Subject: Nailing machine for wooden pallets

Hello,

We sell equipment to small sawmills and pallet shops. Most of them still nail stringer pallets by hand. We would like a machine that one person loads and that nails the deck boards, and we expect to sell 60 a year.

The usual pallet is 1,200 mm long and 1,150 mm wide, on four stringers 40 mm wide and 125 mm high. It has seven top and three bottom boards, 100 x 22 mm, and is 169 mm high. It can weigh 40 kg when wet. The machine must also take widths down to 900 mm and heights down to 135 mm. Every crossing gets two staggered nails, from the 2.5 x 50 mm coils that the shops already stock. Once loaded, the seven-board deck should take no more than 30 seconds. The operator may turn the half-built pallet over by hand, but must not have to lift the finished one out. It should leave on the side away from him. Some buyers will add a stacker there later.

The bay is 3.5 m long and 2.6 m wide with 2.7 m of headroom, and all moving parts must stay inside it. The machine is set down by a 1.5 t forklift. There is 380 V three-phase power, of which 1.7 kW is free, and compressed air at 0.7 MPa. Expect sawdust, uneven timber and an unheated shed.

The operator works close to moving parts. Gaps beside anything that runs past his hands must follow ISO 13854 for fingers. He needs an emergency stop where he loads. If power or air fails, nothing heavy may drop.

Our buyers have spanners and a welder, but no electronics workshop, so wearing parts should be ones that they can order anywhere.

Regards,
Purchasing

---

**What the machine has to do**

The seven-board deck has 7 x 4 crossings and 56 nails, to be driven in 30 s. A 40 kg pallet must then leave at the rear. On a slope of 45 degrees it pulls back with 40 x 9.81 x 0.707 = 277 N. With a friction of 0.4, dragging it uphill takes about 390 N.

**1. A table at 45 degrees**

On a flat table every board and stringer must be pushed to its stop. At 45 degrees their own weight does this. At 60 degrees the 2.05 m tracks would rise 0.33 m higher, which uses up the headroom. So the jig slopes at 45 degrees, between two side frames of 80 x 80 x 6 mm tube with 80 x 200 mm slope beams.

**2. Four guns on one gantry**

One gun that crosses the pallet has 28 places to visit. At a second each, plus the moves between them, it misses 30 s. Four coil nailers, one over each stringer, stop at seven boards. The gun row shifts 20 mm sideways between nails, so the two rows lie 10 mm either side of the stringer's middle. To stagger them, the gantry must also step along the slope between the two nails, which the model's cycle doesn't do yet.

Each gun hangs on a guided 32 mm cylinder. At 0.2 MPa this presses a ramped shoe on the board with 145 N, and 6 mm of stroke stays in hand for uneven timber. The gun beam is 60 x 120 x 6 mm tube. Four shoes push it up with 580 N, which bends it by less than 0.1 mm over 1.89 m.

**3. Hauling the gantry, and keeping it from running down**

The gantry weighs an estimated 158 kg and pulls downhill, toward the operator, with 1.1 kN. A brake alone would be all that holds it. A counterweight balances about 95% of that pull.

Hung directly, the weight would travel the gantry's full 1,625 mm and run into the rear arms, whose pivot is 1,358 mm up. Reeved 2:1 it travels 812 mm and stays below them. It must then weigh twice as much, about 213 kg, which still keeps the machine under 1.5 t.

- Drive: a 7.2 N m servo with a brake, a 20:1 reducer and 14:21 sprockets give 7.2 x 30 x 0.88 = 190 N m.
- Pull: on a 63.9 mm pitch radius that is 3.0 kN at 446 mm/s. The pallet needs 0.39 kN. Speeding up about 250 kg at 5 m/s² needs 1.25 kN, and the motor's own rotor an estimated 1.7 kN more, for which there are short peaks of 6 kN.
- Head shaft: 40 mm keyed C45. At 190 N m the near hoist chain (2.0 kN) and the drive chain (3.0 kN) bend it at the near bearing with about 480 N m. On the 35 mm left beside the keyway that is about 115 MPa, and the half of the torque that goes on to the far chain adds 11 MPa of shear. The motor's short peaks nearly double both, which is still below the yield point of C45. Fatigue at the keyway isn't shown: it must be worked out for the real duty, and the shaft thickened if it fails.
- Hoist chains: two 12B-1. If one took the whole 6 kN peak and the counterweight's 1 kN, its 28.9 kN breaking load would still be 4.1 times that.

Four 70 mm wheels run on 70 x 25 mm S355 bars. A ball bearing under each bar holds the gantry down.

**4. A jig that follows the pallet**

Four trussed supports slide on two profile rails. A Tr20 x 4 screw, which locks itself, moves the near one; knobs lock the others. The heel plates are 253 mm wide and the outer pairs butt at the narrowest setting: 3 x 253 + 40 = 799 mm.

Air clamps grip each stringer at two places. The outer clamps carry the board stops, which withdraw as the clamps open. For other heights the gun head moves in slots on two M16 screws.

**5. Getting the pallet out**

Sliding it back to the operator leaves him 40 kg to lift. Instead, four bars raise it 50 mm, over pads that stand 46 mm above the bed. A finger on the gantry then drags it up onto two raised rear arms, so discharge needs no second haulage drive. The finger's guide block takes 390 N x 0.162 m = 63 N m.

Pawls catch the lead board and the arms tip the pallet rearward. With the arms down, its centre lies 480 mm behind the pivot and asks for 188 N m. The 63 mm cylinder gives 1,964 N x 0.221 m = 434 N m, which leaves 246 N m for the arms. A sensor near the toes bars the next discharge until the pallet is fetched. A slotted guide with a movable shoe on the near arm is there for a stacker.

**6. Hands near the gantry**

Guards stand 25 mm clear of the outermost carriage fitting. A trip bar on the operator's side swings 38 mm and is seen by a safety switch within 9 mm. Downhill speed is therefore held to 200 mm/s: 80 ms of reaction and 2 mm of braking use 18 of the 29 mm left.

Stop buttons sit on the cabinet, at the foot of the jig and inside the near beam. They cut motor torque, close the brake and dump the air. Check valves hold the guns, finger, lifting bars and rear arms.

**7. Hoses and cables**

A cable carrier of 110 mm radius rolls in a trough inside the far beam. It takes one air hose and two cables to the gantry, where a receiver and a valve island feed the guns. Blue 8 mm tubes run along the supports' lower chords and hang in loops to a second valve island. Their slack follows the width setting.

**Making 60 a year**

This volume pays for welding fixtures, but not for dies or moulds.

- Frames, trusses and counterweight: S235 tube and bar, sawn and welded. Ties, side rails and legs get 6 mm vent holes. Sleeves stop bolts from crushing the tubes.
- Brackets, levers and plates: laser-cut S235, tapped or bent where needed. Bends have an inside radius of one thickness.
- Guards: 3 mm S235, cut and bent. Cabinet: mostly 2 mm DC01.
- Wheels and axles: turned C45. Spacers: free-cutting steel. Bushes: phosphor bronze.
- Board-stop rails: sawn 6063 profile.
- Bought: servo, reducer, chains, sprockets, bearings, guides, cylinders, nailers, valves and controls.

**Assembly and service**

1. Weld the side frames and join them. Weld tracks and pivot housings last, on gauge bars, so that welding doesn't pull them out of line.
2. Hang the rear arms and their cylinder.
3. Bolt on the shimmed head; fit shaft, sprockets and gear motor.
4. Level the cross rails, then fit the supports and the lead screw.
5. Lower the gantry onto the tracks, tie it to the posts before the sling is slackened, and set the hold-down rollers.
6. Prop the counterweight, reeve the chains and square the gantry with the anchor nuts. Only then take away the ties and the prop.
7. Fit guards, button stations, cabinet, hoses and cables; test the stop circuit.
8. For transport, with power and air off, tie the gantry to the posts and prop the counterweight before the chains are opened. Free the gantry of its hold-down rollers, hoses and cables, and untie it only when it hangs in a taut sling. Then take both off. On site, steps 5 to 7 put them back, with the stop circuit tested again.

Motor plate slots tension the drive chain. Gun seats slide once two bolts each are eased, with a flat spanner behind their bar.

**Check against the brief**

- Pallet sizes: met. Widths 800 to 1,300 mm, heights 119 to 179 mm. A 169 mm pallet passes 15 mm under the head shaft.
- Deck in 30 s: to be tested. From the gantry's rest at the top, 7.7 s of travel, about 7 s of nailing and 3.5 s of return make 18 s, plus the stagger steps.
- No lifting of the finished pallet: met up to the rear arms; discharge to be tested with wet pallets. Missed there, as someone must lift it over the toes; flush toes and a roller stand with an end stop must pass it on, and a second sensor must watch the stand.
- Bay: met at work. 3.09 m long with everything moving, 2.36 m wide with the cabinet shut, 2.37 m high with the arms raised. Missed in width while the cabinet door swings open, which takes 2.83 m. Two leaves must replace it: 2.83 - 0.25 = 2.58 m. That leaves 0.02 m, so whether the fence fits beside the near guard is still open. Missed in length once the roller stand is added: 3.5 - 3.09 = 0.41 m is left for a 1.2 m pallet, so the stand needs room behind the bay.
- Forklift: missed in one lift. The estimated 1,250 kg is below 1.5 t, but trucks are usually rated with the load's centre 0.5 m from the fork face, and from the side this machine's lies about 1 m out. With the front axle typically 0.4 m behind that face, a 1.5 t truck lifts 1.5 x 0.9 / 1.4 = 0.96 t there. Counterweight and gantry therefore travel separately, which leaves 879 kg. That is only 0.08 t less, on estimates, so it must be weighed before it is lifted.
- 1.7 kW: to be tested. Full motor output of 1.5 kW and 0.1 kW of controls leave little for losses, but dragging a pallet takes only about 0.2 kW. Missed in the short peaks: 6 kN x 0.446 m/s = 2.7 kW. The drive's power must be capped and the cycle worked out again.
- Finger gap: 25 mm between guards and carriages as drawn, with nothing to spare for welding tolerances. The guards must move out by these, which takes from the 0.02 m left in the bay. Missed at the tracks, where the side plates pass 9 mm from the bar's edge and the wheels run in the open. A light curtain on the loading side must stop gantry, guns, finger and lifting bars before a hand gets there, but leave the clamps their air, as they hold the stringers while boards are laid. The clamps can still crush a finger: at one button, their jaws close a 21 mm gap with 790 N. A two-hand control must replace it.
- Stop at the loading place: met, with one on each side, 0.8 m above the floor and about 0.7 m from the beams' lower ends.
- Nothing drops: brake, counterweight and check valves are there for it; to be tested by cutting both supplies.
- Ordinary spares: met for bearings, chains, guides and ISO 15552 cylinders. Open for nailers and guided cylinders, whose mountings differ by make: makes that buyers can get locally must be named.
- Sawdust and cold: not shown. Guide blocks have wipers and the cabinet a seal, but the air needs a dryer against frost, and the bought parts' temperature limits must be checked.

Weak spots: chains, counterweight and rear arms are open and need a fence on site, which must come with the machine and stop it when opened. The trip bar hangs 210 mm above the deck, so it misses a hand lying flat, which the curtain must save. A new width means moving the gun seats and the rear arms with a spanner, and a new height needs other packers under the board-stop rails.

None of these changes is in the model that follows, and all of them hold up its release.

1. Measure the stopping time and place curtain, fence and, outside them, the start button.
2. Find room for the roller stand, and test how dry and wet pallets slide onto it and meet its end stop.
3. Find the centre of what the truck must lift, and check the truck's load plate and fork length.
4. Fit screen, main switch and lock on the two door leaves, and lead the shop's air hose clear of them.

design.py (build123d, millimetres) builds the pieces and their assembly, and ends with product, the parts list, where each made piece names the folder of its shop programs. Its other words: bodies: what moves as one, the first standing still; joins: how the copies of a body hold; joints: a tree, each at 0 in the pose drawn; stops: copies that meet at the end of a range; loops: pins that close a linkage; couples: gears, screws, belts and cables; cables: drawn only; order: each copy with the way it comes from, and how far; show: about six seconds of the product at work; carries: the load of its use; yearly: how many are made in a year; spec: the ratings, loads, sizes and flows of such a product; drives: what moves each axis; tools: tool points with their payload. Part 1 of 6:

FILE: design.py
"""Inclined pallet nailing machine: a chain-hauled gantry with four coil nailers over a 45 degree jig, and a rear flipper."""

import math
from collections import defaultdict, namedtuple

from build123d import *


# x = 0 is the middle of the rear posts and y = 0 the middle of the machine; a size named _Y is a distance from that middle.
# On the table, s runs up the slope and n stands square to it. On the gantry, g is s from the middle of its side plates.
SLOPE, TABLE_Z = 45, 1800
LEAN = math.sin(math.radians(SLOPE))
SIDES = NEAR, FAR = -1, 1
CLEAR = {4: 4.5, 5: 5.5, 6: 6.6, 8: 9, 10: 11, 12: 13.5, 16: 17.5}  # ISO 273 medium
PITCH = {4: 0.7, 5: 0.8, 6: 1, 8: 1.25, 10: 1.5, 12: 1.75, 16: 2}
HEAD_WAY = {6: 11, 8: 14}  # lets a cap screw's head through
SINK = 2.24  # ISO 10642 head, in diameters
VENT_D, VENT_AT = 6, 60  # closed tubes breathe while they are welded
LEAD_IN, TAP_DEPTH, ROD_TAP_DEPTH = 1, 22, 30
EDGE_BREAK = 0.4  # ground on the edges of large plates and on open sawn ends, where a hand meets them

# Frame; tube sections are (width, height, wall)
TUBE = 80
FRAME_TUBE, BEAM_TUBE, JIG_TUBE = (TUBE, TUBE, 6), (TUBE, 200, 6), (TUBE, 40, 6)
TUBE_CORNER = 1.5  # outer radius, in walls
HEIGHT, LEG_X, STAY_X, RAIL_Z = 2220, -1025, -600, 165
POST_Y = 900
INSIDE_Y, OUTSIDE_Y = POST_Y - TUBE / 2, POST_Y + TUBE / 2
FOOT, FOOT_T, ANCHOR_D, ANCHOR_AT, CAP_T = 160, 10, 18, 58, 3
BEAM_S, BEAM_TOP = -2110, -15
BEAM_N, BEAM_BOTTOM = BEAM_TOP - BEAM_TUBE[1] / 2, BEAM_TOP - BEAM_TUBE[1]
BEAM_L = BEAM_N - TUBE / 2 / LEAN - BEAM_S
POST_L = HEIGHT - FOOT_T - CAP_T
LEG_L = TABLE_Z + LEG_X + BEAM_BOTTOM / LEAN - FOOT_T
STAY_L = TABLE_Z + STAY_X + BEAM_BOTTOM / LEAN - RAIL_Z - TUBE / 2
TRACK, TRACK_Y, TRACK_STOP = (70, 25), 929, (18, 21)  # more than half of its width lies on the beam's flat
TRACK_TOP = BEAM_TOP + TRACK[1]
TRACK_L = BEAM_TOP + TRACK[1] / 2 - TUBE / 2 / LEAN - BEAM_S
POST_BOLT_X, POST_PLATE_T = 16, 15
HEAD_SHIM_T = 2  # picked to fill the gap between head and post
HEAD_Y = INSIDE_Y - HEAD_SHIM_T - POST_PLATE_T
SLEEVES, SLEEVE_PLAY, WELD_CHAMFER = {8: 14, 10: 16, 12: 20}, 0.25, 2  # welded in flush where a bolt would crush a tube
HEAD_BOLTS, MOTOR_BOLTS, BRACKET_BOLTS = (2045, 2196), (1630, 1700), (441, 575)  # heights
POST_BOLTS = {NEAR: HEAD_BOLTS + MOTOR_BOLTS + BRACKET_BOLTS, FAR: HEAD_BOLTS}
BUFFER_D, BUFFER_H, BUFFER_N, BUFFER_BRACKET = 30, 20, -35, (60, 40, 12)
BUFFER_NOTCH = (25, -10)  # depth and top of the side plate's notch for the lower buffer
SENSOR_BRACKET, SENSOR_N, SENSOR_L, SENSOR_GAP = (66, 40, 5), -112, 50, 2
SENSOR_LEADS = (40, 60)  # from the lower and the upper switch to its buffer; the gantry stops in 18 mm downhill and 48 mm uphill

# Guards
GUARD_Y, GUARD_T, GUARD_TOP, GUARD_TIP, GUARD_NOSE = 1035, 3, 2, 78, (30, 130)  # 25 mm from the carriage, the finger gap of ISO 13854
GUARD_BOTTOM = BEAM_BOTTOM + GUARD_T  # where the flange's bend begins
GUARD_R = (GUARD_TOP - GUARD_BOTTOM) / 2
GUARD_FLANGE, GUARD_LIP_Y, GUARD_SCREWS = (-2080, -80), 880, (-2040, -1790, -1540, -1200, -860, -600, -430)
LEG_NOTCH, STAY_NOTCH, POST_NOTCH = (-1745, -1590, 952), (-1105, -1025, 926), (-290, GUARD_FLANGE[1], 976)  # from s, to s, out to y
RIM_W = 80

# Gantry drive: 12B-1 chain to ISO 606
CHAIN_P, ROLLER_D, CHAIN_H, CHAIN_INNER, LINK_T, TOOTH_W = 19.05, 12, 16, 11.7, 1.8, 11
HOIST_TEETH, PINION_TEETH, IDLER_TEETH, DRIVE_LINKS = 21, 14, 17, 50
SHAFT_X, SHAFT_Z, SHAFT_D, SHAFT_END_Y = 134, 2120, 40, 972
HOIST_Y, DRIVE_Y, HUB_L, HUB_D, PINION_HUB_D, GRUB_AT = 958, 883, 35, 70, 54, 18
PINION_X, CHAIN_CENTRES, OUTPUT_D = 115, 308.8, 25
PINION_Z = SHAFT_Z - math.sqrt(CHAIN_CENTRES**2 - (SHAFT_X - PINION_X) ** 2)
KEYS, KEY_L = {40: (12, 8, 5), 25: (8, 7, 4)}, 32  # DIN 6885 A: width, height, depth in the shaft
HUB_MID = (HUB_L - TOOTH_W) / 2
UCF_SQUARE, UCF_BOLTS, UCF_FLANGE, UCF_H = 130, 102, 15, 36  # UCF208
UCFL_BOLTS, UCFL_FLANGE, UCFL_H = 90, 11, 25  # UCFL202 and UCFL204
HEAD_PLATE = [(-46, 2026), (240, 2026), (240, 2208), (95, 2216), (46, 2220), (-46, 2220)]  # (x, z)
TOP_TIE_Z = 2174
MOTOR_PLATE = [(-20, 1605), (40, 1605), (75, 1715), (198, 1745), (212, 1876), (-20, 1876)]  # (x, z)
TAKE_UP, TAKE_UP_SLOT = (-5, 2), 11  # the gearbox slides in slots to tension the drive chain
GEAR_RATIO, GEAR_PILOT, GEAR_BOLTS, GEAR_OFFSET, GEAR_DEPTH, GEAR_FLANGE = 20, 80, 72, 50, 73, 100
SERVO, SERVO_L, SERVO_PILOT, SERVO_BOLTS, SERVO_SHAFT, SERVO_FLANGE = 130, 225, 110, 145 * LEAN, 22, 12  # 130 frame
SERVO_PLUGS, SERVO_PLUG_L = (-120, -205), 95  # keyed round plugs: power and brake, encoder
PINION_OUT = DRIVE_Y - INSIDE_Y + POST_PLATE_T
SERVO_NM, SERVO_RPM, DRIVE_EFFICIENCY = 7.2, 2000, 0.88
TRAVEL = 1625
CARRIER, CARRIER_WALL, CARRIER_R, CARRIER_LINK, CARRIER_END, CARRIER_BOLTS = (60, 30), 6, 110, 30, (50, 4), (38, 40)  # the gantry's cable carrier
CARRIER_Y, CARRIER_G, CARRIER_S, CARRIER_ARM_T = 828, 75, -875, 6  # its moving and its fixed end
LOOP_S, LOOP_TRAY_S, LOOP_TRAY_N, LOOP_TRAY = -1030, (-1900, -818), -130, (66, 60, 2)  # its bend, and the trough that it rolls in for half the travel
STRAIGHT_LINKS = (5, 1)  # of the lower and the upper run: those next to the bend that are straight wherever the gantry stands
LOOP_N = LOOP_TRAY_N + LOOP_TRAY[2] + CARRIER[1] / 2
DEAD_END, DEAD_END_X, DEAD_END_Y, DEAD_END_Z = (48, 74, 12), 66, 904, 2010
ANCHOR_BOLT_L, ANCHOR_BOLT_TAIL, DEAD_BOLT_L = 175, 18, 70
HOIST_LINKS, GANTRY_LINKS, DEAD_LINKS, CHAIN_PIN_D = 219, 10, 44, 5.7  # of each hoist chain: all, and those at its two ends that never reach a sprocket

# Counterweight, reeved 2:1
WEIGHT_TUBE, WEIGHT_BACK_X, WEIGHT_Y, WEIGHT_Z, WEIGHT_CAP_T = (150, 200, 6), 220, 744, 222, 6
BILLET, BILLET_L, BILLET_CORNER = (80, 150), 1460, 6  # against the box's front wall, so that the weight hangs level under its idlers
NECK_T, NECK_LAP, CHEEK_X, CHEEK_Z, CHEEK_KNEE_Z, CHEEK_T = 15, 120, (55, 104), (112, 305), 220, 10
IDLER_W, IDLER_Z, IDLER_HOLE = 30, 255, 16.5

# Gantry carriages
GANTRY_S = -250
PLATE_Y, PLATE_T, PLATE_G, PLATE_N, HORN_G, HORN_N = 973, 12, 228, (-60, 118), (145, 195), 216
WHEEL_G, WHEEL_D, WHEEL_FLANGE_D, WHEEL_W, WHEEL_FLANGE_W, WHEEL_CONE = 174, 70, 86, 32, 5, 1.5  # wheel sizes
WHEEL_N = TRACK_TOP + WHEEL_D / 2
AXLE_D, AXLE_L, AXLE_HEAD, AXLE_THREAD_L, AXLE_FLATS, SPACER_L = 20, 29, (26, 6), 24, 22, 5
GAUGE_SHIM = (17, 30, 2)  # 0.5 to 4 mm under each axle sets the wheels to the tracks as welded
WHEEL_LIP, WHEEL_LIP_D, RELIEF = 3, 37, (13, 4)
WHEEL_SEAT, CIRCLIP_GROOVE, CIRCLIP_T = 41.98, (44.5, 1.85), 1.75  # 42 N7, and a DIN 472 ring
BEARING_6004, BEARING_6204 = (20, 27, 42, 12), (20, 28.6, 47, 14)  # bore, inner ring, outside, width
CIRCLIP_AT = WHEEL_LIP + 2 * BEARING_6004[3]
TAB_G, TAB_W, TAB_T, TAB_N, TAB_BOLTS = 30, 82, 12, (-80, 120), (22, 84)
ROLLER_N = BEAM_TOP - BEARING_6204[2] / 2
COLUMN_G, COLUMN_T, COLUMN_N, CLAMP_BOLTS, CLAMP_PLATE_T = (-148, -68), 15, (20, 386), (221, 356), 10
HEIGHT_SLOT = (-50, 10)  # for pallets 119 to 179 high; lifted, the tallest passes 5 mm under the head shaft
COLUMN_MID = sum(COLUMN_G) / 2
END_Y = PLATE_Y - COLUMN_T - PLATE_T
JACK_G, JACK_Y, JACK_BLOCK, JACK_FOOT_N, JACK_NUT_N, JACK_L = -42, 938, (50, 52, 25), 90, 252, 350
ANCHOR_BLOCK = (30, 40)

# Gun head
GUN_BEAM, GUN_BEAM_N = (60, 120, 6), 255
BEAM_FACE_G = COLUMN_G[0]
BEAM_BACK_G, GUN_BEAM_G, GUN_BEAM_TOP = BEAM_FACE_G - GUN_BEAM[0], BEAM_FACE_G - GUN_BEAM[0] / 2, GUN_BEAM_N + GUN_BEAM[1] / 2
END_PLATE_N = 189
LIGHT = 40
LIGHT_TUBE, TOP_FRAME_Y, UPRIGHT_TOP, TOP_N, TOP_END_G, UPRIGHT_CAP_T = (LIGHT, LIGHT, 2.5), 905, 530, 488, 300, 8
UPRIGHT_G = BEAM_BACK_G + LIGHT / 2
TRAY_D, TRAY_T, TRAY_N, TRAY_BOLT_Y = 226, 3, 400, 25
SPINDLE, SPINDLES_AT, KEEPER, KEEPER_AT = (14, 62), ((-85, -35), (-85, 35)), (5, 50), 54
TRIP_G, TRIP_N, TRIP_L, TRIP_W, TRIP_T, TRIP_SWING, TRIP_BAR_D = -226, 462, 200, 36, 6, 11, 20
TRIP_TAIL, TRIP_LUG_T, TRIP_BUSH_D, TRIP_BUSH_PLAY, END_PLAY = 24, 12, 12, 0.2, 0.3
TRIP_PLAY = {NEAR: 4, FAR: END_PLAY}  # each way: the far arm locates the bar at its switch, the near one floats and takes up the welded width
TRIP_ARM_Y = {side: TOP_FRAME_Y - play - TRIP_T for side, play in TRIP_PLAY.items()}  # inner faces
GUIDE_W, GUIDE_H, GUIDE_TOP, BLOCK, BLOCK_BOLTS, BLOCK_TAP, GUIDE_PITCH, GUIDE_SEAT = 23, 22, 40, (84, 48), 35, 8, 60, 13  # size 25 profile guide
SHIFT, SHIFT_GUIDE_Y, SHIFT_RAIL_L, SHIFT_MOUNT_Y, SHIFT_MOUNT, NAIL_OFFSET = 40, 375, 160, 742, (92, 90, 10), 10
SHIFT_BAR, SHIFT_BAR_Y, STROKE_LUG, STROKE_LUG_Y, STROKE_SCREW_L, BUMPER = (80, 12), (-730, 612), (66, 100, 20), -793, 70, (30, 15)
SHIFT_BAR_G = BEAM_FACE_G + GUIDE_TOP
SEAT_G, SEAT_T, SEAT_W, SEAT_N = SHIFT_BAR_G + SHIFT_BAR[1], 12, 60, (185, 447)
CLAW_N, CLAW_HEEL, CLAW_BOLT, CLAW_H, CLAW_W = (26, 68), 58, 47, 17, 25  # from the middle of the bar
LIFT_N, BRACKET_T, BRACKET_W, BRACKET_REACH, BRACKET_DROP, GUN_BOLTS = 305, 6, 100, 40, 82, (34, 64)
GUN_PAD, COIL, MAGAZINE, MAGAZINE_X, MAGAZINE_WALL, MAGAZINE_CATCH = 50, (110, 48), (124, 24, 82), 112, 3, (12, 1.5, 0.6)
# The shoe's sole spans the gap between two boards and presses each one down; the lift keeps some stroke in hand to follow the timber
SKID_T, SKID_Y, SKID_SOLE, SKID_RAMP, SKID_STEM, NOSE_GAP, STROKE_IN_HAND = 6, 18, 90, (55, 18), (30, 120), 1, 6
FINGER_T, FINGER_N, FINGER_SEAT_TOP, FINGER_EAR, FINGER_MOUNT_T = 12, (150, 402), 540, (50, 40, 10), 10  # lowered, it holds a pallet whether lifted or not
FINGER_RAIL_L, FINGER_RAIL_N, FINGER_BLOCK_N, FINGER_RAM_G, FINGER_RAM_N = 220, 310, 372, 0, 290
BEAM_DUCT, BEAM_DUCT_Y, BEAM_DUCT_N, DUCT_SCREWS = (940, 25), 290, 224, (-450, 0, 450)
DUCT_SLOT_L = 10  # the fixing slots in a duct's floor
SENSOR_BOX, SENSOR_BOX_Y, SENSOR_BOX_AT, EAR_T = (50, 150, 30), -400, (-575, 300), 4  # one on the gun beam and one on the valve panel
ISLAND_Y, ISLAND, ISLAND_PITCH = -680, (52, 300, 44), 26
RECEIVER_Y, RECEIVER_D, RECEIVER_L, RECEIVER_FEET, RECEIVER_Z, RECEIVER_PITCH = 450, 76, 560, 600, 46, 110
GAUGE_AT, REGULATOR, REGULATOR_PORT_Z, FITTING_L = (12, 30), 34, 16, 15
G14 = (13.157, 1.337)  # ISO 228 G1/4
GUN_HANDLE_Z, GUN_AIR, GUN_TRIGGER = 140, Vector(150, 0, 185), Vector(85, 0, 185)  # on the nailer, from its nose
SLACK_G, TUBE_SLACK_H, REED_SLACK_H, HOSE_ARCH_N = 20, 60, 30, 495  # loops and arches that let the seats be set along the bar for every pallet width
FEED_HOSE = 16  # polyurethane 16 x 12, from the shop's air to the receiver
# The trip switch sees the far arm at rest and loses it within 9 mm of the bar's 38. Toward the bar, downhill, the servo drive is limited
# to 200 mm/s: 80 ms for relay and brake and 2 mm of braking use 18 of the 29 mm that are left. Only the way back runs at full speed.
TRIP_BRACKET, TRIP_BRACKET_Y, TRIP_SWITCH_G, TRIP_SWITCH_N = (78, 30, 5), 870, -271, 295

# Air cylinders. Guided: two rods in ball bushings and a tool plate. Tied: ISO 15552.
AIR_MPA, GUN_AIR_MPA, SKID_MPA = 0.7, 0.6, 0.2
Guided = namedtuple("Guided", "bore stroke length width height rods bolts")
Tied = namedtuple("Tied", "bore stroke length square bolts screw pilot rod neck thread pitch thread_l")
LIFT_CYL, CLAMP_CYL = Guided(32, 100, 137, 112, 48, 78, 46), Guided(40, 25, 69, 120, 54, 86, 54)
TOOL_GAP, TOOL_T, TOOL_W, TOOL_BOLTS, PORT_L, PORT_AT = 5, 12, 44, 70, 14, 14
PORTS = ROD_END, CAP_END = 0, 1
LIFTER_CYL = Tied(40, 50, 155, 54, 38, 6, 35, 16, 30, 12, 1.25, 24)
FINGER_CYL = LIFTER_CYL._replace(stroke=125, length=230)
CHECK_VALVE = (22, 10)  # on a port, it keeps the air in when the supply is dumped
SHIFT_CYL = Tied(50, SHIFT, 146, 64, 46.5, 8, 40, 20, 37, 16, 1.5, 32)
FLIP_CYL = Tied(63, 330, 451, 75, 56.5, 8, 45, 20, 37, 16, 1.5, 32)  # its full stroke brings the arms in line with the lifting bars
CLEVIS_L, CLEVIS_W, CLEVIS_GAP, PIN_D, PIN_PLAY, EYE_L = 64, 32, 16, 16, 0.1, 32  # ISO 8140 rod clevis
ROD_NUT = {12: 6, 16: 8}  # ISO 4035 heights
CLEVIS_SEAT = SHIFT_CYL.neck + ROD_NUT[16]
CLEVIS_SET = 4  # the flipper's clevis is turned this far in or out on the rod to set where the raised arms stop
PIN_L, PIN_HEAD = 38, (22, 3)
CLIP_GROOVE, CLIP_T, CLIP_AT = 12, 1.3, 32.5  # DIN 6799
SHIFT_PIN_Y = SHIFT_MOUNT_Y + SHIFT_MOUNT[2] - CLEVIS_SEAT - CLEVIS_L

# Pallet
PALLET_S, PALLET_L, STRINGER, BOARD, TOP_BOARDS, STRINGER_PITCH = -1810, 1200, (40, 125), (100, 22), 7, 370
PAYLOAD_KG, PAST_PAWLS = 40, 70  # it is dragged far enough for a lead board of 150 mm to clear the pawls, and let back onto them
STRINGERS_Y = [(i - 1.5) * STRINGER_PITCH for i in range(4)]
BOARD_PITCH = (PALLET_L - BOARD[0]) / (TOP_BOARDS - 1)

# Jig; w runs outward from the middle of a support
JIG_BEAMS_S, JIG_BEAM_TOP = (-1765, -540), -175
CROSS_RAIL_Y, CROSS_RAIL_L, CROSS_RAIL_HOLES, RAIL_STOP, RAIL_STOP_Y = -76, 1380, 23, (40, 30, 10), 616
SEAT_BAR, SEAT_BAR_L, STRINGER_W = (60, 12), 1305, 19
BAR_N = JIG_BEAM_TOP + GUIDE_TOP
BED_N = BAR_N + SEAT_BAR[1]
DECK_N = BED_N + 2 * BOARD[1] + STRINGER[1]
GUN_DROP = LIFT_CYL.stroke - STROKE_IN_HAND
NOSE_N = DECK_N + NOSE_GAP + GUN_DROP
TRUSS = 30
TRUSS_TUBE, TOP_CHORD_S, LOW_CHORD_S, LOW_CHORD_N, STRUTS_S = (TRUSS, TRUSS, 3), (-1730, -590), (-1650, -590), -350, (-1635, -1200, -890, -605)
HEEL_W, HEEL_N, HEEL_T, KNOB_N = (-89, 164), (-215, -45), 10, -195  # heel plates butt at the least spacing, and stay under the stop rail at its lowest
CLAMPS_S, PAD_T, JAW_TOP, JAW_T, JAW_L, JAW_FLANGE, SHELF = (-1485, -935), 20, BED_N + 46, 6, 100, 42, (110, 157, 10)
CLAMP_SET = (-10, 20)  # the clamps are set along slots for stringers 30 to 60 wide
PAD_SEAT, RESTS_S, REST_W = 24, (-1650, -770), (-15, 50)  # the rests back the stringer's ends, just inside the lead boards
CLAMP_GRIP, RAIL_BACK = 21, 5  # the jaw meets the stringer with 4 mm of stroke in hand, and the rail clears the board ends
PACKER = (25, 50)  # sets the stop rail level with the top boards; its length is cut to suit the pallet's height
JAW_W = STRINGER_W + STRINGER[0] / 2 + CLAMP_GRIP
CLAMP_W, CLAMP_N = JAW_W + JAW_T + TOOL_T + TOOL_GAP, BAR_N + CLAMP_CYL.height / 2
PROFILE, STOP_RAIL_S, STOP_RAIL_N, SLOT, SLOT_LIP, SLOT_ROOM = 40, (-1900, -450), 30, 8.2, 4, (18, 12)  # 40 x 40 profile, slot 8
STOP, STOP_T, STOP_BOLT, STOP_PLAY = (40, 22, 20), 3, 26, 0.5
STOP_TONGUE, STOP_EAR = 14, 10  # the tongue passes flat over the stringer, and stays under a gun that drops its full stroke where a 16 mm board is missing
LIFTERS, LIFTER_W, LIFTER_PLATE, LIFT_BAR, LIFT_BAR_S, PUSH_ROD_D = ((-1690, -258), (-700, -362)), -57, (104, 74, 12), (25, 20), (-1800, -490), 20
TOMMY_D, TOMMY_AT = 6, 45  # a bar through the push rod holds it against its lock nut
SCREW_S, SCREW_N, SCREW_D, SCREW_LEAD, SCREW_Y, WIDTH_RANGE = -1255, -184, 20, 4, (-858, 1080), (-150, 350)  # Tr20x4
SCREW_TAIL, SCREW_THREAD_L = (15, 38), 1610  # the thread runs out at the near end, whose journal passes through the nut
NUT_PLATE, NUT_D, NUT_BOLTS, HANDWHEEL_Y = (70, 10), 32, 32, 1050
MANIFOLD_S, MANIFOLD, MANIFOLD_BOLTS = -950, (70, 60, 70), 44

# Flipper; u runs along its arms and v square to them
PIVOT_X, PIVOT_Z, ARM_DROOP = -70, 1358, 40
SWING = ARM_DROOP + SLOPE
HOUSING_D, BUSH_D, BUSH_PRESS, BUSH_FLANGE, STUB_D, STUB_PLAY, STUB_L = 66, 48, 0.09, (58, 4), 40, 0.25, 190
TORQUE_TUBE_D, TORQUE_TUBE_Y, CROSS_BOLT_Y, CROSS_HOLE, BUSH_L = 60, 855, 775, 10.2, 25
ARM_TUBE, ARM_Y, ARM_V, ARM_HEEL, ARM_END_X = (50, 80, 3), STRINGERS_Y[-1], 149, 60, 835
ARM_L = ARM_HEEL + (ARM_END_X - PIVOT_X - ARM_V * math.sin(math.radians(ARM_DROOP))) / math.cos(math.radians(ARM_DROOP))
TOE_Z, TOE_T = (738, 885), 10  # the toes keep the pallet until it is fetched; they are cut flush where a stacker's conveyor draws it off
RAMP, RAMP_T = (45, 15), 25  # leads the pallet from the lifting bars onto the arm
EYE_U, EYE_V = 950, 150  # under the lead board of a pallet that lies against the toes, the sensor bars the next discharge
CRADLE_T, CRADLE_W, CRADLE_U, CRADLE_GAP, CRADLE_CAP_H, CRADLE_BOLTS = 25, 116, 120, 2, 50, 86  # each arm is clamped under an outer stringer
PAWL_U, PAWL_V, PAWL_STOP, PAWL_SLOT, PAWL_SWING, PAWL_PLATE = 730, 139, 60, 13, 14, (100, 40, 15)
PAWL = [(-150, -30), (10, -30), (90, 38), (90, 68), (-10, 20), (-150, 10)]  # (u, v) from its pivot
LEVER_L, LEVER_DROOP, LEVER_T, LEVER_R, LEVER_TIP = 249, 30, 15, (44, 19), 30
GUIDE_T, SHOE_T, GUIDE_SLOT, SHOE_BOLTS = 6, 12, (632, 742, 116), (590, 625)
NEAR_GUIDE = [(560, 695), (697, 695), (697, 659), (847, 659), (847, 825), (660, 822), (605, 806), (560, 778)]  # (x, z)
GUIDE_SHOE = [(515, 642), (697, 642), (697, 765), (565, 765), (565, 710)]
FAR_GUIDE = [(750, 816), (900, 690), (1005, 690), (1005, 700), (750, 914)]
GUIDE_POST, GUIDE_POST_T = [(805, 659), (840, 659), (840, 915), (824, 915), (824, 825), (805, 825)], 10
TAKE_UP_LUG, TAKE_UP_SCREW_L = (18, 30, 10), 50
FOOT_PIN_X, FOOT_PIN_Z, FLIP_Y, LUG_T = 120, 637, 812, 8
FLIP_BRACKET, FLIP_SHELF = [(-12, 418), (42, 418), (146, 590), (146, 603), (-12, 603)], (96, 66, 10)

# Cabinet, from the middle of its lower back edge, and valve panel
CABINET_X, CABINET_Y, CABINET, SHEET_T, FLOOR_T, RETURN_W, DOOR_D, DOOR_GAP = -100, 1020, (500, 250, 820), 2, 6, 24, 20, 2
SILL_GAP = 0.5  # at each end of a sill, filled by the seam
GASKET_INSET, GASKET_W, GASKET_FREE = 6, 16, 30
BEARER, BEARER_L, BEARERS_X, BEARER_BOLTS = (40, 25), 320, (-590, -400, -300, 0), (50, 160)
BEARER_TOP = RAIL_Z + 25
GLANDS = [(x, 130) for x in (-140, -100, -60, -20, 20, 60, 140)] + [(x, 180) for x in (-160, -128, -96, -64, -32)]
EARTH_AT, FRAME_EARTH, DOOR_EARTH, EARTH_T, EARTH_LUG_L = (200, 170), (BEARERS_X[3] - CABINET_X, 115), (190, 120), 0.7, 17
BACKPLATE, BACKPLATE_BOLTS, STANDOFF = (440, 720, 4), (400, 680), (25, 20)
DIN_RAILS_Z, DIN_RAIL_L, DUCTS_Z, DUCT_PITCH, RAIL_BOLT = (660, 460), 380, (560, 360), 20, 175  # EN 60715 top-hat rail 35 x 7.5
SERVO_DRIVE, SERVO_DRIVE_AT = (80, 170, 170), (30, 220)
MODULES = {"Breaker": (150, 0, (54, 84, 72)), "Contactor": (80, 0, (45, 80, 86)), "Power supply": (0, 0, (40, 124, 112)),
           "Safety relay": (-70, 0, (45, 100, 114)), "PLC": (-80, 1, (175, 100, 80)), "Terminal row": (64, 1, (104, 46, 44)),
           "Mains terminal": (146, 1, (40, 60, 50))}  # x, rail, size
SCREEN_Z, SCREEN_CUT, SCREEN_BOLTS, BUTTON_Z, BUTTON_X, BUTTON_HOLE, BUTTON_L = 690, (192, 138), (208, 120), 530, 60, 22.4, 45  # IEC 60947 22 mm buttons
HINGES_Z, HINGE_OUT, LOCK_X, MAIN_SWITCH_Z, MAIN_SWITCH_L = (140, 660), 17, -205, 430, 56
HINGE_AXIS, DOOR_SWING, DOOR_STOP = Vector(CABINET[0] / 2 + HINGE_OUT, CABINET[1] + 6), 120, (35, 50)  # an ear of the floor stops the door
LOCK_REACH = DOOR_D + DOOR_GAP + SHEET_T
PANEL_X, PANEL, PANEL_T = -493, (280, 200, 360), 3
VALVES_X, VALVES_Z, VALVES, VALVE_PITCH = -465, 375, (110, 270, 55), 25
SERVICE_X, SERVICE_Z, SERVICE_BOLT, SERVICE_L, SERVICE_AXIS = -493, 440, 96, 124, 40

# Operator's buttons at the foot of the jig, 0.8 m above the floor: stop, clamp and start outside the far guard, and a stop inside the near beam
STATION_S, STATION_N, STATION, STATION_WALL, STATION_SHELF_T, BUTTON_PITCH, CONTACT_D = -1450, -70, (64, 60), 3, 5, 50, 20

X, Y, Z = Vector(1, 0, 0), Vector(0, 1, 0), Vector(0, 0, 1)
S, N = Vector(LEAN, 0, LEAN), Vector(-LEAN, 0, LEAN)
CUT = Mode.SUBTRACT


def pitch_r(teeth):
    return CHAIN_P / 2 / math.sin(math.pi / teeth)


def grid(a, b=None, centre=(0, 0)):
    """Four points on a rectangle a by b."""
    return [(centre[0] + i * a / 2, centre[1] + j * (b or a) / 2) for i in SIDES for j in SIDES]


def row(count, pitch, centre=0):
    return [centre + (i - (count - 1) / 2) * pitch for i in range(count)]


def about(points, x, y):
    return [(a - x, b - y) for a, b in points]


PER_DEGREE = math.radians(pitch_r(HOIST_TEETH))  # gantry travel for one degree of the head shaft
IDLER_X = (DEAD_END_X + SHAFT_X + pitch_r(HOIST_TEETH)) / 2  # the weight hangs free, midway between the two falls of its chains
CHAIN_N = (SHAFT_Z - TABLE_Z - SHAFT_X) * LEAN + pitch_r(HOIST_TEETH)
LIFT_G = SEAT_G + SEAT_T + LIFT_CYL.height / 2
TOOL_N = LIFT_N - TOOL_GAP - TOOL_T
GUN_G = LIFT_G + BRACKET_REACH + GUN_PAD
FINGER_G = SEAT_G + SEAT_T + GUIDE_TOP + FINGER_T
BUFFERS_S = (GANTRY_S - TRAVEL - PLATE_G + BUFFER_NOTCH[0] - BUFFER_H, GANTRY_S + PLATE_G + BUFFER_H)
SENSORS_S = (GANTRY_S - TRAVEL + TAB_G - TAB_W / 2 + SENSOR_LEADS[0], GANTRY_S + TAB_G + TAB_W / 2 - SENSOR_LEADS[1])
SENSOR_Y = PLATE_Y + PLATE_T + TAB_T / 2
CHAIN_END_G = HORN_G[0] - ANCHOR_BOLT_TAIL + ANCHOR_BOLT_L
DEAD_EYE_Z = DEAD_END_Z + DEAD_END[2] + ANCHOR_BOLT_TAIL - DEAD_BOLT_L
CROSS_RAIL_SCREWS = row(CROSS_RAIL_HOLES, GUIDE_PITCH)
TRAY_BOLTS_Y = [y for tray in STRINGERS_Y for y in row(2, 2 * TRAY_BOLT_Y, tray)]
SHIFT_RAILS_Y = [side * SHIFT_GUIDE_Y - SHIFT / 2 for side in SIDES]


# ---------------------------------------------------------------- features that many pieces share


def plate(outline, thickness, corner=0, plane=Plane.XY):
    with BuildSketch(plane) as sketch:
        Polygon(*outline, align=None)
        if corner:
            fillet(sketch.vertices(), corner)
    extrude(sketch.sketch, thickness, dir=plane.z_dir)


def slab(x0, x1, y0, y1, thickness, corner=0, plane=Plane.XY):
    plate([(x0, y0), (x1, y0), (x1, y1), (x0, y1)], thickness, corner, plane)


def block(x0, x1, y0, y1, z0, z1, mode=Mode.ADD):
    with Locations(((x0 + x1) / 2, (y0 + y1) / 2, (z0 + z1) / 2)):
        Box(abs(x1 - x0), abs(y1 - y0), abs(z1 - z0), mode=mode)


def boss(d, start, way, length, mode=Mode.ADD):
    with Locations(Plane(start, z_dir=way)):
        Cylinder(d / 2, length, align=(Align.CENTER, Align.CENTER, Align.MIN), mode=mode)


def hexagon(flats, z0, z1, mode=Mode.ADD):
    with BuildSketch(Plane.XY.offset(z0)) as sketch:
        RegularPolygon(flats / 2, 6, major_radius=False)
    extrude(sketch.sketch, z1 - z0, mode=mode)


def turned(profile, mode=Mode.ADD):
    """A body of revolution about Z from (diameter, z) corners."""
    with BuildSketch(Plane.XZ) as sketch:
        Polygon(*[(d / 2, z) for d, z in profile], align=None)
    revolve(sketch.sketch, Axis.Z, mode=mode)


def ring(bore, d, z0, z1, edge=0):
    if edge:
        turned([(bore, z0), (d - 2 * edge, z0), (d, z0 + edge), (d, z1 - edge), (d - 2 * edge, z1), (bore, z1)])
    else:
        turned([(bore, z0), (d, z0), (d, z1), (bore, z1)])


def stock(section, start, end, mitre=0):
    """Flat bar (w, h) or rectangular tube (w, h, wall) along X; the far end is cut to a mitre, longer on top."""
    w, h, *wall = section
    with BuildSketch(Plane.YZ.offset(start)) as sketch:
        if wall:
            RectangleRounded(w, h, TUBE_CORNER * wall[0])
            RectangleRounded(w - 2 * wall[0], h - 2 * wall[0], (TUBE_CORNER - 1) * wall[0], mode=CUT)
        else:
            Rectangle(w, h)
    extrude(sketch.sketch, end - start + (h if mitre else 0))
    if mitre:
        split(bisect_by=Plane((end, 0, 0), z_dir=X.rotate(Axis.Y, mitre)), keep=Keep.BOTTOM)


def folded(corners, thickness, width, plane):
    """A strip bent at right angles along the middle line through corners; the inside radius is one thickness."""
    points = [Vector(*c) for c in corners]
    normals = [(b - a).normalized().rotate(Axis.Z, 90) * thickness / 2 for a, b in zip(points, points[1:])]
    steps = [normals[0], *(a + b for a, b in zip(normals, normals[1:])), normals[-1]]
    with BuildSketch(plane) as sketch:
        Polygon(*[p + s for p, s in zip(points, steps)], *[p - s for p, s in zip(points, steps)][::-1], align=None)
        for point, a, b in zip(points[1:], normals, normals[1:]):
            inward = (a + b) * math.copysign(1, a.cross(b).Z)
            fillet(sketch.vertices().sort_by_distance(point + inward)[0], thickness)
            fillet(sketch.vertices().sort_by_distance(point - inward)[0], 2 * thickness)
    extrude(sketch.sketch, width / 2, both=True)


def drill(d, points=((0, 0),), plane=Plane.XY, depth=None):
    with Locations(plane), Locations(*points):
        Hole(d / 2, depth)


def countersink(screw, points, plane, depth=None):
    with Locations(plane), Locations(*points):
        CounterSinkHole(CLEAR[screw] / 2, SINK * screw / 2, depth, 90)


def wall_holes(section, d, points, side=1):
    """Holes through the top wall of a tube, or with side -1 its bottom wall."""
    drill(d, points, Plane.XY.offset(side * section[1] / 2), section[2] + 1)


def sleeve_seats(section, screw, points):
    """Holes at (x, z) through both side walls of a tube, chamfered for the weld."""
    radius = (SLEEVES[screw] + SLEEVE_PLAY) / 2
    with Locations(*[Plane((x, side * section[0] / 2, z), z_dir=Y * side) for x, z in points for side in SIDES]):
        CounterSinkHole(radius, radius + WELD_CHAMFER, section[0] / 2, 90)


def vent(section, x=VENT_AT):
    wall_holes(section, VENT_D, [(x, 0)], -1)


def slot(width, a, b):
    with BuildSketch() as sketch:
        SlotCenterPoint((Vector(*a) + Vector(*b)) / 2, b, width)
    extrude(sketch.sketch, 50, mode=CUT)


# ---------------------------------------------------------------- frame


def post(bolt_heights):
    with BuildPart() as p:
        stock(FRAME_TUBE, 0, POST_L)
        sleeve_seats(FRAME_TUBE, 12, [(z - FOOT_T, POST_BOLT_X) for z in bolt_heights])
    return p.part


def make_near_post():
    return post(POST_BOLTS[NEAR])


def make_far_post():
    return post(POST_BOLTS[FAR])


def sleeve(bore, d, length):
    with BuildPart() as p:
        ring(bore, d, 0, length)
    return p.part


def make_post_sleeve():
    return sleeve(CLEAR[12], SLEEVES[12], TUBE)


def make_beam_sleeve():
    return sleeve(CLEAR[10], SLEEVES[10], TUBE)


def make_post_cap():
    with BuildPart() as p:
        plate([(-TUBE / 2, -TUBE / 2), (TUBE / 2, -TUBE / 2), (TUBE / 2, TUBE / 2), (-TUBE / 2, TUBE / 2)], CAP_T, TUBE_CORNER * FRAME_TUBE[2])
    return p.part


def make_foot_plate():
    with BuildPart() as p:
        slab(-FOOT / 2, FOOT / 2, -FOOT / 2, FOOT / 2, FOOT_T, 8)
        drill(ANCHOR_D, grid(2 * ANCHOR_AT))  # M16 floor anchors
    return p.part


def make_leg():
    with BuildPart() as p:
        stock(FRAME_TUBE, 0, LEG_L, SLOPE)
        wall_holes(FRAME_TUBE, VENT_D, [(VENT_AT, 0)])
    return p.part


def make_stay():
    with BuildPart() as p:
        stock(LIGHT_TUBE, 0, STAY_L, SLOPE)
        vent(LIGHT_TUBE)
    return p.part


def vented_tube(section, length):
    with BuildPart() as p:
        stock(section, 0, length)
        vent(section)
    return p.part


def make_side_rail():
    return vented_tube(FRAME_TUBE, -LEG_X - TUBE)


def make_cross_tie():
    return vented_tube(FRAME_TUBE, 2 * INSIDE_Y)


def make_top_tie():
    return vented_tube(FRAME_TUBE, 2 * HEAD_Y)


def make_slope_beam():
    with BuildPart() as p:
        stock(BEAM_TUBE, 0, BEAM_L, SLOPE)
        x, z = SCREW_S - BEAM_S, SCREW_N - BEAM_N
        drill(SCREW_D + 4, [(x, z)], Plane.XZ)
        sleeve_seats(BEAM_TUBE, 10, [(a, z) for a in row(2, UCFL_BOLTS, x)])
        wall_holes(BEAM_TUBE, 6, [(s - BEAM_S, 0) for s in GUARD_SCREWS], -1)
    return p.part


def make_beam_cap():
    with BuildPart() as p:
        slab(-TUBE / 2, TUBE / 2, -BEAM_TUBE[1] / 2, BEAM_TUBE[1] / 2, CAP_T, TUBE_CORNER * BEAM_TUBE[2])
    return p.part


def make_track():
    with BuildPart() as p:
        stock(TRACK, 0, TRACK_L, SLOPE)
        drill(12, [(TRACK_STOP[0], side * TRACK_STOP[1]) for side in SIDES])
    return p.part


def make_jig_beam():
    """Both beams are drilled from one jig once the frame is welded."""
    with BuildPart() as p:
        stock(JIG_TUBE, -INSIDE_Y, INSIDE_Y)
        wall_holes(JIG_TUBE, 6, [(CROSS_RAIL_Y + y, 0) for y in CROSS_RAIL_SCREWS])
    return p.part


def make_rail_stop():
    with BuildPart() as p:
        slab(*row(2, RAIL_STOP[0]), 0, RAIL_STOP[1], RAIL_STOP[2], 3)
    return p.part


def tab(size, hole_x, d):
    """A plate welded on by its edge at x = 0, with one hole."""
    with BuildPart() as p:
        slab(0, size[0], -size[1] / 2, size[1] / 2, size[2])
        fillet(p.edges().filter_by(Axis.Z).group_by(Axis.X)[-1], 8)
        drill(d, [(hole_x, 0)])
    return p.part


def make_buffer_bracket():
    return tab(BUFFER_BRACKET, PLATE_Y + PLATE_T / 2 - OUTSIDE_Y, 8)


def make_sensor_bracket():
    return tab(SENSOR_BRACKET, SENSOR_Y - OUTSIDE_Y, 12.5)


def make_loop_tray():
    """Its y is s from its middle."""
    (width, lip, t), (along, across) = LOOP_TRAY, CARRIER_BOLTS
    with BuildPart() as p:
        folded([(0, t / 2), (width - t / 2, t / 2), (width - t / 2, lip)], t, LOOP_TRAY_S[1] - LOOP_TRAY_S[0], Plane.XZ)
        drill(CLEAR[6], [(x, CARRIER_S + along - sum(LOOP_TRAY_S) / 2) for x in row(2, across, INSIDE_Y - CARRIER_Y)])
    return p.part


def station_l(buttons):
    return buttons * BUTTON_PITCH + 20


def ear_bolts(length):
    """In the two ears of a box that lies along y."""
    return [(0, y) for y in row(2, length + 16)]


def station_shelf(buttons):
    with BuildPart() as p:
        slab(*row(2, STATION[0] + 4), *row(2, station_l(buttons) + 36), STATION_SHELF_T, 4)
        drill(6, ear_bolts(station_l(buttons)))
    return p.part


def make_station_shelf():
    return station_shelf(3)


def make_stop_shelf():
    return station_shelf(1)


def make_dead_end_plate():
    with BuildPart() as p:
        slab(0, DEAD_END[0], 0, DEAD_END[1], DEAD_END[2])
        fillet(p.edges().filter_by(Axis.Z).group_by(Axis.X)[-1], 8)
        drill(CLEAR[12], [(DEAD_END_X - TUBE / 2, HOIST_Y - DEAD_END_Y)])
    return p.part


def guard(side):
    """Lies on its outer face; x is s from the round end's centre, mirrored on the near side, and y is n."""
    tip, nose = side * (GUARD_TIP - BEAM_S), side * (GUARD_NOSE[0] - BEAM_S)
    start, end = (side * (s - BEAM_S) for s in GUARD_FLANGE)
    lip, screw = GUARD_Y - GUARD_LIP_Y, GUARD_Y - POST_Y
    with BuildPart() as p:
        with BuildSketch() as face:
            Polygon((0, GUARD_BOTTOM), (nose, GUARD_BOTTOM), (tip, GUARD_TOP), (0, GUARD_TOP), align=None)
            fillet(face.vertices().sort_by_distance((nose, GUARD_BOTTOM, 0))[0], GUARD_NOSE[1])
            fillet(face.vertices().sort_by_distance((tip, GUARD_TOP, 0))[0], 8)
            with Locations((0, GUARD_TOP - GUARD_R)):
                Circle(GUARD_R)
        extrude(amount=GUARD_T)
        under = BEAM_BOTTOM - GUARD_T / 2
        folded([(GUARD_BOTTOM + 10, GUARD_T / 2), (under, GUARD_T / 2), (under, lip)], GUARD_T, abs(end - start), Plane.YZ.offset((start + end) / 2))
        for *ends, y in [LEG_NOTCH, POST_NOTCH] + [STAY_NOTCH] * (side == FAR):
            block(*(side * (s - BEAM_S) for s in ends), BEAM_BOTTOM - GUARD_T, BEAM_BOTTOM, GUARD_Y - y, lip, CUT)
        drill(CLEAR[6], [(side * (s - BEAM_S), screw) for s in GUARD_SCREWS], Plane.XZ)
        if side == FAR:
            drill(SCREW_D + 6, [(SCREW_S - BEAM_S, SCREW_N)])
    return p.part


def make_near_guard():
    return guard(NEAR)


def make_far_guard():
    return guard(FAR)


def make_guard_rim():
    with BuildPart() as p:
        ring(2 * (GUARD_R - GUARD_T), 2 * GUARD_R, -RIM_W / 2, RIM_W / 2)
        split(bisect_by=Plane.YZ, keep=Keep.BOTTOM)
    return p.part


# ---------------------------------------------------------------- gantry drive and counterweight


def make_head_plate():
    with BuildPart() as p:
        plate(about(HEAD_PLATE, SHAFT_X, SHAFT_Z), POST_PLATE_T, 3)
        drill(SHAFT_D + 10)
        drill(12, grid(UCF_BOLTS))
        drill(12, about([(POST_BOLT_X, z) for z in HEAD_BOLTS], SHAFT_X, SHAFT_Z))
    return p.part


def make_head_shim():
    with BuildPart() as p:
        slab(-30, 30, HEAD_PLATE[0][1], HEIGHT - CAP_T, HEAD_SHIM_T, 3)
        drill(CLEAR[12], [(POST_BOLT_X, z) for z in HEAD_BOLTS])
    return p.part


def make_motor_plate():
    (down, up), bolt = TAKE_UP, GEAR_BOLTS * LEAN
    with BuildPart() as p:
        plate(about(MOTOR_PLATE, PINION_X, PINION_Z), POST_PLATE_T, 5)
        slot(GEAR_PILOT + 0.5, (0, down), (0, up))
        slot(TAKE_UP_SLOT, (0, down - bolt), (0, up + bolt))
        for x in (-bolt, bolt):
            slot(TAKE_UP_SLOT, (x, down), (x, up))
        drill(12, about([(POST_BOLT_X, z) for z in MOTOR_BOLTS], PINION_X, PINION_Z))
    return p.part


def make_weight_box():
    return vented_tube(WEIGHT_TUBE, 2 * WEIGHT_Y)


def make_weight_billet():
    with BuildPart() as p:
        stock(BILLET, -BILLET_L / 2, BILLET_L / 2)
        fillet(p.edges().filter_by(Axis.X), BILLET_CORNER)
    return p.part


def make_weight_cap():
    w, h, wall = WEIGHT_TUBE
    with BuildPart() as p:
        slab(-w / 2, w / 2, -h / 2, h / 2, WEIGHT_CAP_T, TUBE_CORNER * wall)
    return p.part


def make_weight_neck():
    """Reaches round behind the flipper cylinder to the idler."""
    with BuildPart() as p:
        slab(0, HOIST_Y + IDLER_W / 2 + CHEEK_T - WEIGHT_Y + NECK_LAP, *row(2, CHEEK_Z[1] - CHEEK_Z[0]), NECK_T)
    return p.part


def make_weight_cheek():
    (nose, foot), (low, top) = CHEEK_X, CHEEK_Z
    with BuildPart() as p:
        plate(about([(foot, low), (WEIGHT_BACK_X, low), (WEIGHT_BACK_X, top), (nose, top), (nose, CHEEK_KNEE_Z)], IDLER_X, IDLER_Z), CHEEK_T)
        fillet(p.edges().filter_by(Axis.Z).sort_by(Axis.X)[:3], 12)
        drill(IDLER_HOLE)
    return p.part


# ---------------------------------------------------------------- gantry


def make_side_plate():
    (low, top), (depth, lip) = PLATE_N, BUFFER_NOTCH
    notch = [(-PLATE_G, lip), (depth - PLATE_G, lip), (depth - PLATE_G, low)]
    with BuildPart() as p:
        plate([*notch, (PLATE_G, low), (PLATE_G, top), (HORN_G[1], top), (HORN_G[1], HORN_N), (HORN_G[0], HORN_N), (HORN_G[0], top), (-PLATE_G, top)], PLATE_T, 4)
        slot(BEARING_6204[2] + 7, (TAB_G, low - 10), (TAB_G, ROLLER_N))  # lets the hold-down roller through
        drill(16, [(g, WHEEL_N) for g in row(2, 2 * WHEEL_G)])
        drill(10, [(TAB_G, n) for n in TAB_BOLTS])
    return p.part


def make_column():
    (back, front), (low, top) = COLUMN_G, COLUMN_N
    clear_g, clear_n = WHEEL_FLANGE_D / 2 - WHEEL_G + 14, WHEEL_N + WHEEL_FLANGE_D / 2 + 14
    with BuildPart() as p:
        plate([(clear_g, low), (front, low), (front, top), (back, top), (back, clear_n), (clear_g, WHEEL_N + 24)], COLUMN_T, 3)
        for n in CLAMP_BOLTS:
            slot(CLEAR[12], *[(COLUMN_MID, n + end) for end in HEIGHT_SLOT])
    return p.part


def make_clamp_plate():
    with BuildPart() as p:
        slab(*COLUMN_G, END_PLATE_N, COLUMN_N[1], CLAMP_PLATE_T, 3)
        drill(CLEAR[12], [(COLUMN_MID, n) for n in CLAMP_BOLTS])
    return p.part


def make_end_plate():
    back, shoulder = BEAM_BACK_G - 6, GUN_BEAM_TOP + 6
    with BuildPart() as p:
        plate([(back, END_PLATE_N), (COLUMN_G[1], END_PLATE_N), (COLUMN_G[1], COLUMN_N[1]), (COLUMN_G[0], COLUMN_N[1]), (COLUMN_G[0], shoulder), (back, shoulder)], PLATE_T, 3)
        drill(12, [(COLUMN_MID, n) for n in CLAMP_BOLTS])
    return p.part


def make_anchor_block():
    with BuildPart() as p:
        stock(ANCHOR_BLOCK, 0, HORN_G[1] - HORN_G[0])
        drill(CLEAR[12], plane=Plane.YZ)
    return p.part


def make_jack_foot():
    return tab((JACK_BLOCK[1] + 6, JACK_BLOCK[0] - 10, JACK_BLOCK[2]), PLATE_Y - JACK_Y, 16)


def make_jack_block():
    return tab((JACK_BLOCK[1], JACK_BLOCK[0] - 12, JACK_BLOCK[2]), JACK_G - COLUMN_G[1], CLEAR[16])


def make_carrier_arm():
    """Lies under the cable carrier's moving end, and is welded to the far side plate."""
    along, across = CARRIER_BOLTS
    with BuildPart() as p:
        slab(0, CARRIER_END[0], -CARRIER[0] / 2 - 4, PLATE_Y - CARRIER_Y, CARRIER_ARM_T, 3)
        drill(CLEAR[6], [(along, y) for y in row(2, across)])
    return p.part

def make_wheel():
    seat, (groove, width) = WHEEL_SEAT, CIRCLIP_GROOVE
    tread = WHEEL_W - WHEEL_FLANGE_W
    with BuildPart() as p:
        turned([(0, 0), (WHEEL_D - 2, 0), (WHEEL_D, 1), (WHEEL_D, tread), (WHEEL_FLANGE_D, tread + WHEEL_CONE), (WHEEL_FLANGE_D, WHEEL_W), (0, WHEEL_W)])
        # both bearings go in from the flange side, against the lip
        turned([(0, 0), (WHEEL_LIP_D, 0), (WHEEL_LIP_D, WHEEL_LIP), (seat, WHEEL_LIP), (seat, WHEEL_W - 0.5), (seat + 1, WHEEL_W), (0, WHEEL_W)], CUT)
        boss(groove, (0, 0, CIRCLIP_AT), Z, width, CUT)
    return p.part


def make_axle():
    """z = 0 is the shoulder that seats on the plate; the M16 thread screws through the plate and takes a lock nut."""
    head, head_l = AXLE_HEAD
    with BuildPart() as p:
        turned([(0, -AXLE_L - head_l), (head, -AXLE_L - head_l), (head, -AXLE_L), (AXLE_D, -AXLE_L), (AXLE_D, -0.3), (AXLE_D - 0.6, 0), (RELIEF[0], 0), (RELIEF[0], RELIEF[1]),
                (16, RELIEF[1]), (16, AXLE_THREAD_L - 1.5), (13, AXLE_THREAD_L), (0, AXLE_THREAD_L)])
        for side in SIDES:
            block(-head, head, side * AXLE_FLATS / 2, side * head, -AXLE_L - head_l, -AXLE_L, CUT)
    return p.part


def make_wheel_spacer():
    return sleeve(AXLE_D + 0.25, AXLE_HEAD[0], SPACER_L)


def make_roller_sleeve():
    return sleeve(AXLE_D + 0.25, AXLE_HEAD[0], AXLE_L - BEARING_6204[3])


def make_roller_tab():
    with BuildPart() as p:
        slab(-TAB_W / 2, TAB_W / 2, *TAB_N, TAB_T)
        fillet(p.edges().filter_by(Axis.Z).group_by(Axis.Y)[-1], 32)
        slot(CLEAR[10], (0, TAB_BOLTS[0] - 6), (0, TAB_BOLTS[1] + 6))
        drill(16, [(0, ROLLER_N)])
    return p.part


def make_gun_beam():
    """Its x is the machine's y, and its -y side faces the guns."""
    w, _, wall = GUN_BEAM
    with BuildPart() as p:
        stock(GUN_BEAM, -END_Y, END_Y)
        drill(6, [(y, 0) for rail in SHIFT_RAILS_Y for y in row(3, GUIDE_PITCH, rail)], Plane.XZ.offset(w / 2), wall + 1)
        drill(4, [(BEAM_DUCT_Y + y, BEAM_DUCT_N - GUN_BEAM_N) for y in DUCT_SCREWS], Plane.XZ.offset(-w / 2), wall + 1)
        wall_holes(GUN_BEAM, 6, [(y, 0) for y in row(2, ISLAND[1] + 16, ISLAND_Y) + row(2, SENSOR_BOX[1] + 16, SENSOR_BOX_Y) + row(2, RECEIVER_FEET, RECEIVER_Y)])
    return p.part


def make_upright():
    return vented_tube(LIGHT_TUBE, UPRIGHT_TOP - GUN_BEAM_TOP)


def make_upright_cap():
    with BuildPart() as p:
        slab(-LIGHT / 2, LIGHT / 2, -LIGHT / 2, LIGHT / 2, UPRIGHT_CAP_T, TUBE_CORNER * LIGHT_TUBE[2])
        drill(8)
    return p.part


def make_top_tube():
    return vented_tube(LIGHT_TUBE, TOP_END_G - BEAM_BACK_G - LIGHT)


def make_tube_cap():
    with BuildPart() as p:
        slab(-LIGHT / 2, LIGHT / 2, -LIGHT / 2, LIGHT / 2, CAP_T, TUBE_CORNER * LIGHT_TUBE[2])
    return p.part


def make_tray_tube():
    with BuildPart() as p:
        stock(LIGHT_TUBE, LIGHT / 2 - TOP_FRAME_Y, TOP_FRAME_Y - LIGHT / 2)
        sleeve_seats(LIGHT_TUBE, 8, [(y, 0) for y in TRAY_BOLTS_Y])
    return p.part


def make_tray_sleeve():
    return sleeve(CLEAR[8], SLEEVES[8], LIGHT)


def make_coil_tray():
    """The next coil for its gun stands ready here, on two spindles and behind their keeper pins."""
    with BuildPart() as p:
        boss(TRAY_D, (0, 0, 0), Z, TRAY_T)
        drill(CLEAR[8], [*SPINDLES_AT, *((TOP_N - TRAY_N, y) for y in row(2, 2 * TRAY_BOLT_Y))])
    return p.part


def make_coil_spindle():
    with BuildPart() as p:
        ring(0, SPINDLE[0], 0, SPINDLE[1], LEAD_IN)
        drill(8, depth=TAP_DEPTH)
        drill(KEEPER[0], [(0, KEEPER_AT)], Plane.YZ)
    return p.part


def make_trip_lug():
    return tab((BEAM_BACK_G - TRIP_G + 14, 30, TRIP_LUG_T), BEAM_BACK_G - TRIP_G, 8)


def make_trip_bracket():
    return tab(TRIP_BRACKET, BEAM_BACK_G - TRIP_SWITCH_G, 12.5)


def make_trip_arm():
    """Hangs from the origin. The flank of its tail rests on the upright; tripped, its long edge lies on the gun beam."""
    half, tilt = TRIP_W / 2, math.radians(TRIP_SWING)
    knee = half * math.tan(tilt / 2)
    with BuildPart() as p:
        plate([(-half, -TRIP_L - half), (half, -TRIP_L - half), (half, knee), (half - (TRIP_TAIL - knee) * math.tan(tilt), TRIP_TAIL), (-half, TRIP_TAIL)], TRIP_T)
        fillet(p.edges().filter_by(Axis.Z).group_by(Axis.X)[0], 14)
        drill(TRIP_BUSH_D)
        drill(CLEAR[8], [(0, -TRIP_L)])
    return p.part


def trip_bush(end_play):
    return sleeve(8.2, TRIP_BUSH_D - TRIP_BUSH_PLAY, TRIP_T + 2 * end_play)


def make_trip_bush():
    return trip_bush(END_PLAY)


def make_long_trip_bush():
    return trip_bush(TRIP_PLAY[NEAR])


def make_trip_bar():
    with BuildPart() as p:
        boss(TRIP_BAR_D, (-TRIP_ARM_Y[NEAR], 0, 0), X, sum(TRIP_ARM_Y.values()))
        for side in SIDES:
            drill(8, plane=Plane.YZ.offset(side * TRIP_ARM_Y[side]), depth=TAP_DEPTH)
    return p.part


def make_shift_bar():
    half, tongue = SHIFT_BAR[0] / 2, CLEVIS_W / 2 + 2
    with BuildPart() as p:
        slab(*SHIFT_BAR_Y, -half, half, SHIFT_BAR[1], 5)
        slab(0, SHIFT_PIN_Y + 22, -tongue, tongue, SHIFT_BAR[1], 8)
        drill(PIN_D, [(SHIFT_PIN_Y, 0)])
        drill(6, [(0, SHIFT_BAR[1] / 2)], Plane.YZ.offset(SHIFT_BAR_Y[0]), 16)
        countersink(6, [hole for side in SIDES for hole in grid(BLOCK_BOLTS, centre=(side * SHIFT_GUIDE_Y, 0))], Plane.XY.offset(SHIFT_BAR[1]))
    return p.part


def make_shift_mount():
    reach = GUIDE_TOP + SHIFT_BAR[1] / 2
    with BuildPart() as p:
        add(tab(SHIFT_MOUNT, reach, SHIFT_CYL.pilot + 0.5))
        drill(CLEAR[8], grid(SHIFT_CYL.bolts, centre=(reach, 0)))
        slot(SHIFT_CYL.rod + 2, (reach, 0), (SHIFT_MOUNT[0], 0))  # lets the rod in from the side
    return p.part


def guided_bolts(size):
    """(along the stroke, across) from the front face of a guided cylinder."""
    return grid(size.length - 30, size.bolts, (-size.length / 2, 0))


def bar_seat(top, holes):
    """Its x is n from the middle of the shift bar."""
    with BuildPart() as p:
        slab(SEAT_N[0] - GUN_BEAM_N, top - GUN_BEAM_N, -SEAT_W / 2, SEAT_W / 2, SEAT_T, 8)
        drill(8, [(x, 0) for x in row(2, 2 * CLAW_BOLT)])
        drill(6, about(holes, GUN_BEAM_N, 0))
    return p.part


def make_gun_seat():
    return bar_seat(SEAT_N[1], [(LIFT_N - z, y) for z, y in guided_bolts(LIFT_CYL)])


def make_finger_seat():
    return bar_seat(FINGER_SEAT_TOP, [(n, 0) for n in row(4, GUIDE_PITCH, FINGER_RAIL_N)])


def make_finger_mount():
    """The finger's cylinder hangs from it."""
    reach = FINGER_RAM_G - SEAT_G - SEAT_T
    with BuildPart() as p:
        slab(-reach, SEAT_W / 2, *row(2, SEAT_W), FINGER_MOUNT_T)
        fillet(p.edges().filter_by(Axis.Z).group_by(Axis.X)[-1], 8)
        drill(CLEAR[6], grid(FINGER_CYL.bolts))
    return p.part


def make_seat_claw():
    """Grips only the edge of the shift bar, so that a gun seat slides past the guide blocks."""
    (toe, back), step = CLAW_N, SHIFT_BAR[1]
    with BuildPart() as p:
        plate([(toe, -CLAW_H), (back, -CLAW_H), (back, step), (CLAW_HEEL, step), (CLAW_HEEL, 0), (toe, 0)], CLAW_W, 2)
        drill(CLEAR[8], [(CLAW_BOLT, CLAW_W / 2)], Plane.XZ)
    return p.part


def make_stroke_lug():
    return tab(STROKE_LUG, GUIDE_TOP + SHIFT_BAR[1] / 2, 12)


def make_gun_bracket():
    """An angle under a tool plate, whose face is z = 0."""
    corner = BRACKET_REACH - BRACKET_T / 2
    with BuildPart() as p:
        folded([(-TOOL_W / 2, -BRACKET_T / 2), (corner, -BRACKET_T / 2), (corner, -BRACKET_DROP)], BRACKET_T, BRACKET_W, Plane.XZ)
        drill(CLEAR[6], [(0, y) for y in row(2, TOOL_BOLTS)])
        drill(CLEAR[8], [(0, -z) for z in GUN_BOLTS], Plane.YZ)
    return p.part


def make_gun_shoe():
    """A ski beside the nailer's nose; the middle of its sole is the origin."""
    sole, (run, rise), (width, height) = SKID_SOLE / 2, SKID_RAMP, SKID_STEM
    tip, back, stem = sole + run, rise + SKID_T, -GUN_PAD - BRACKET_T
    with BuildPart() as p:
        plate([(-sole, 0), (sole, 0), (tip, rise), (tip, back), (stem, back), (stem, height), (stem - width, height), (-tip, rise)], SKID_T)
        fillet(p.edges().filter_by(Axis.Z).group_by(Axis.Y)[0], 12)
    return p.part
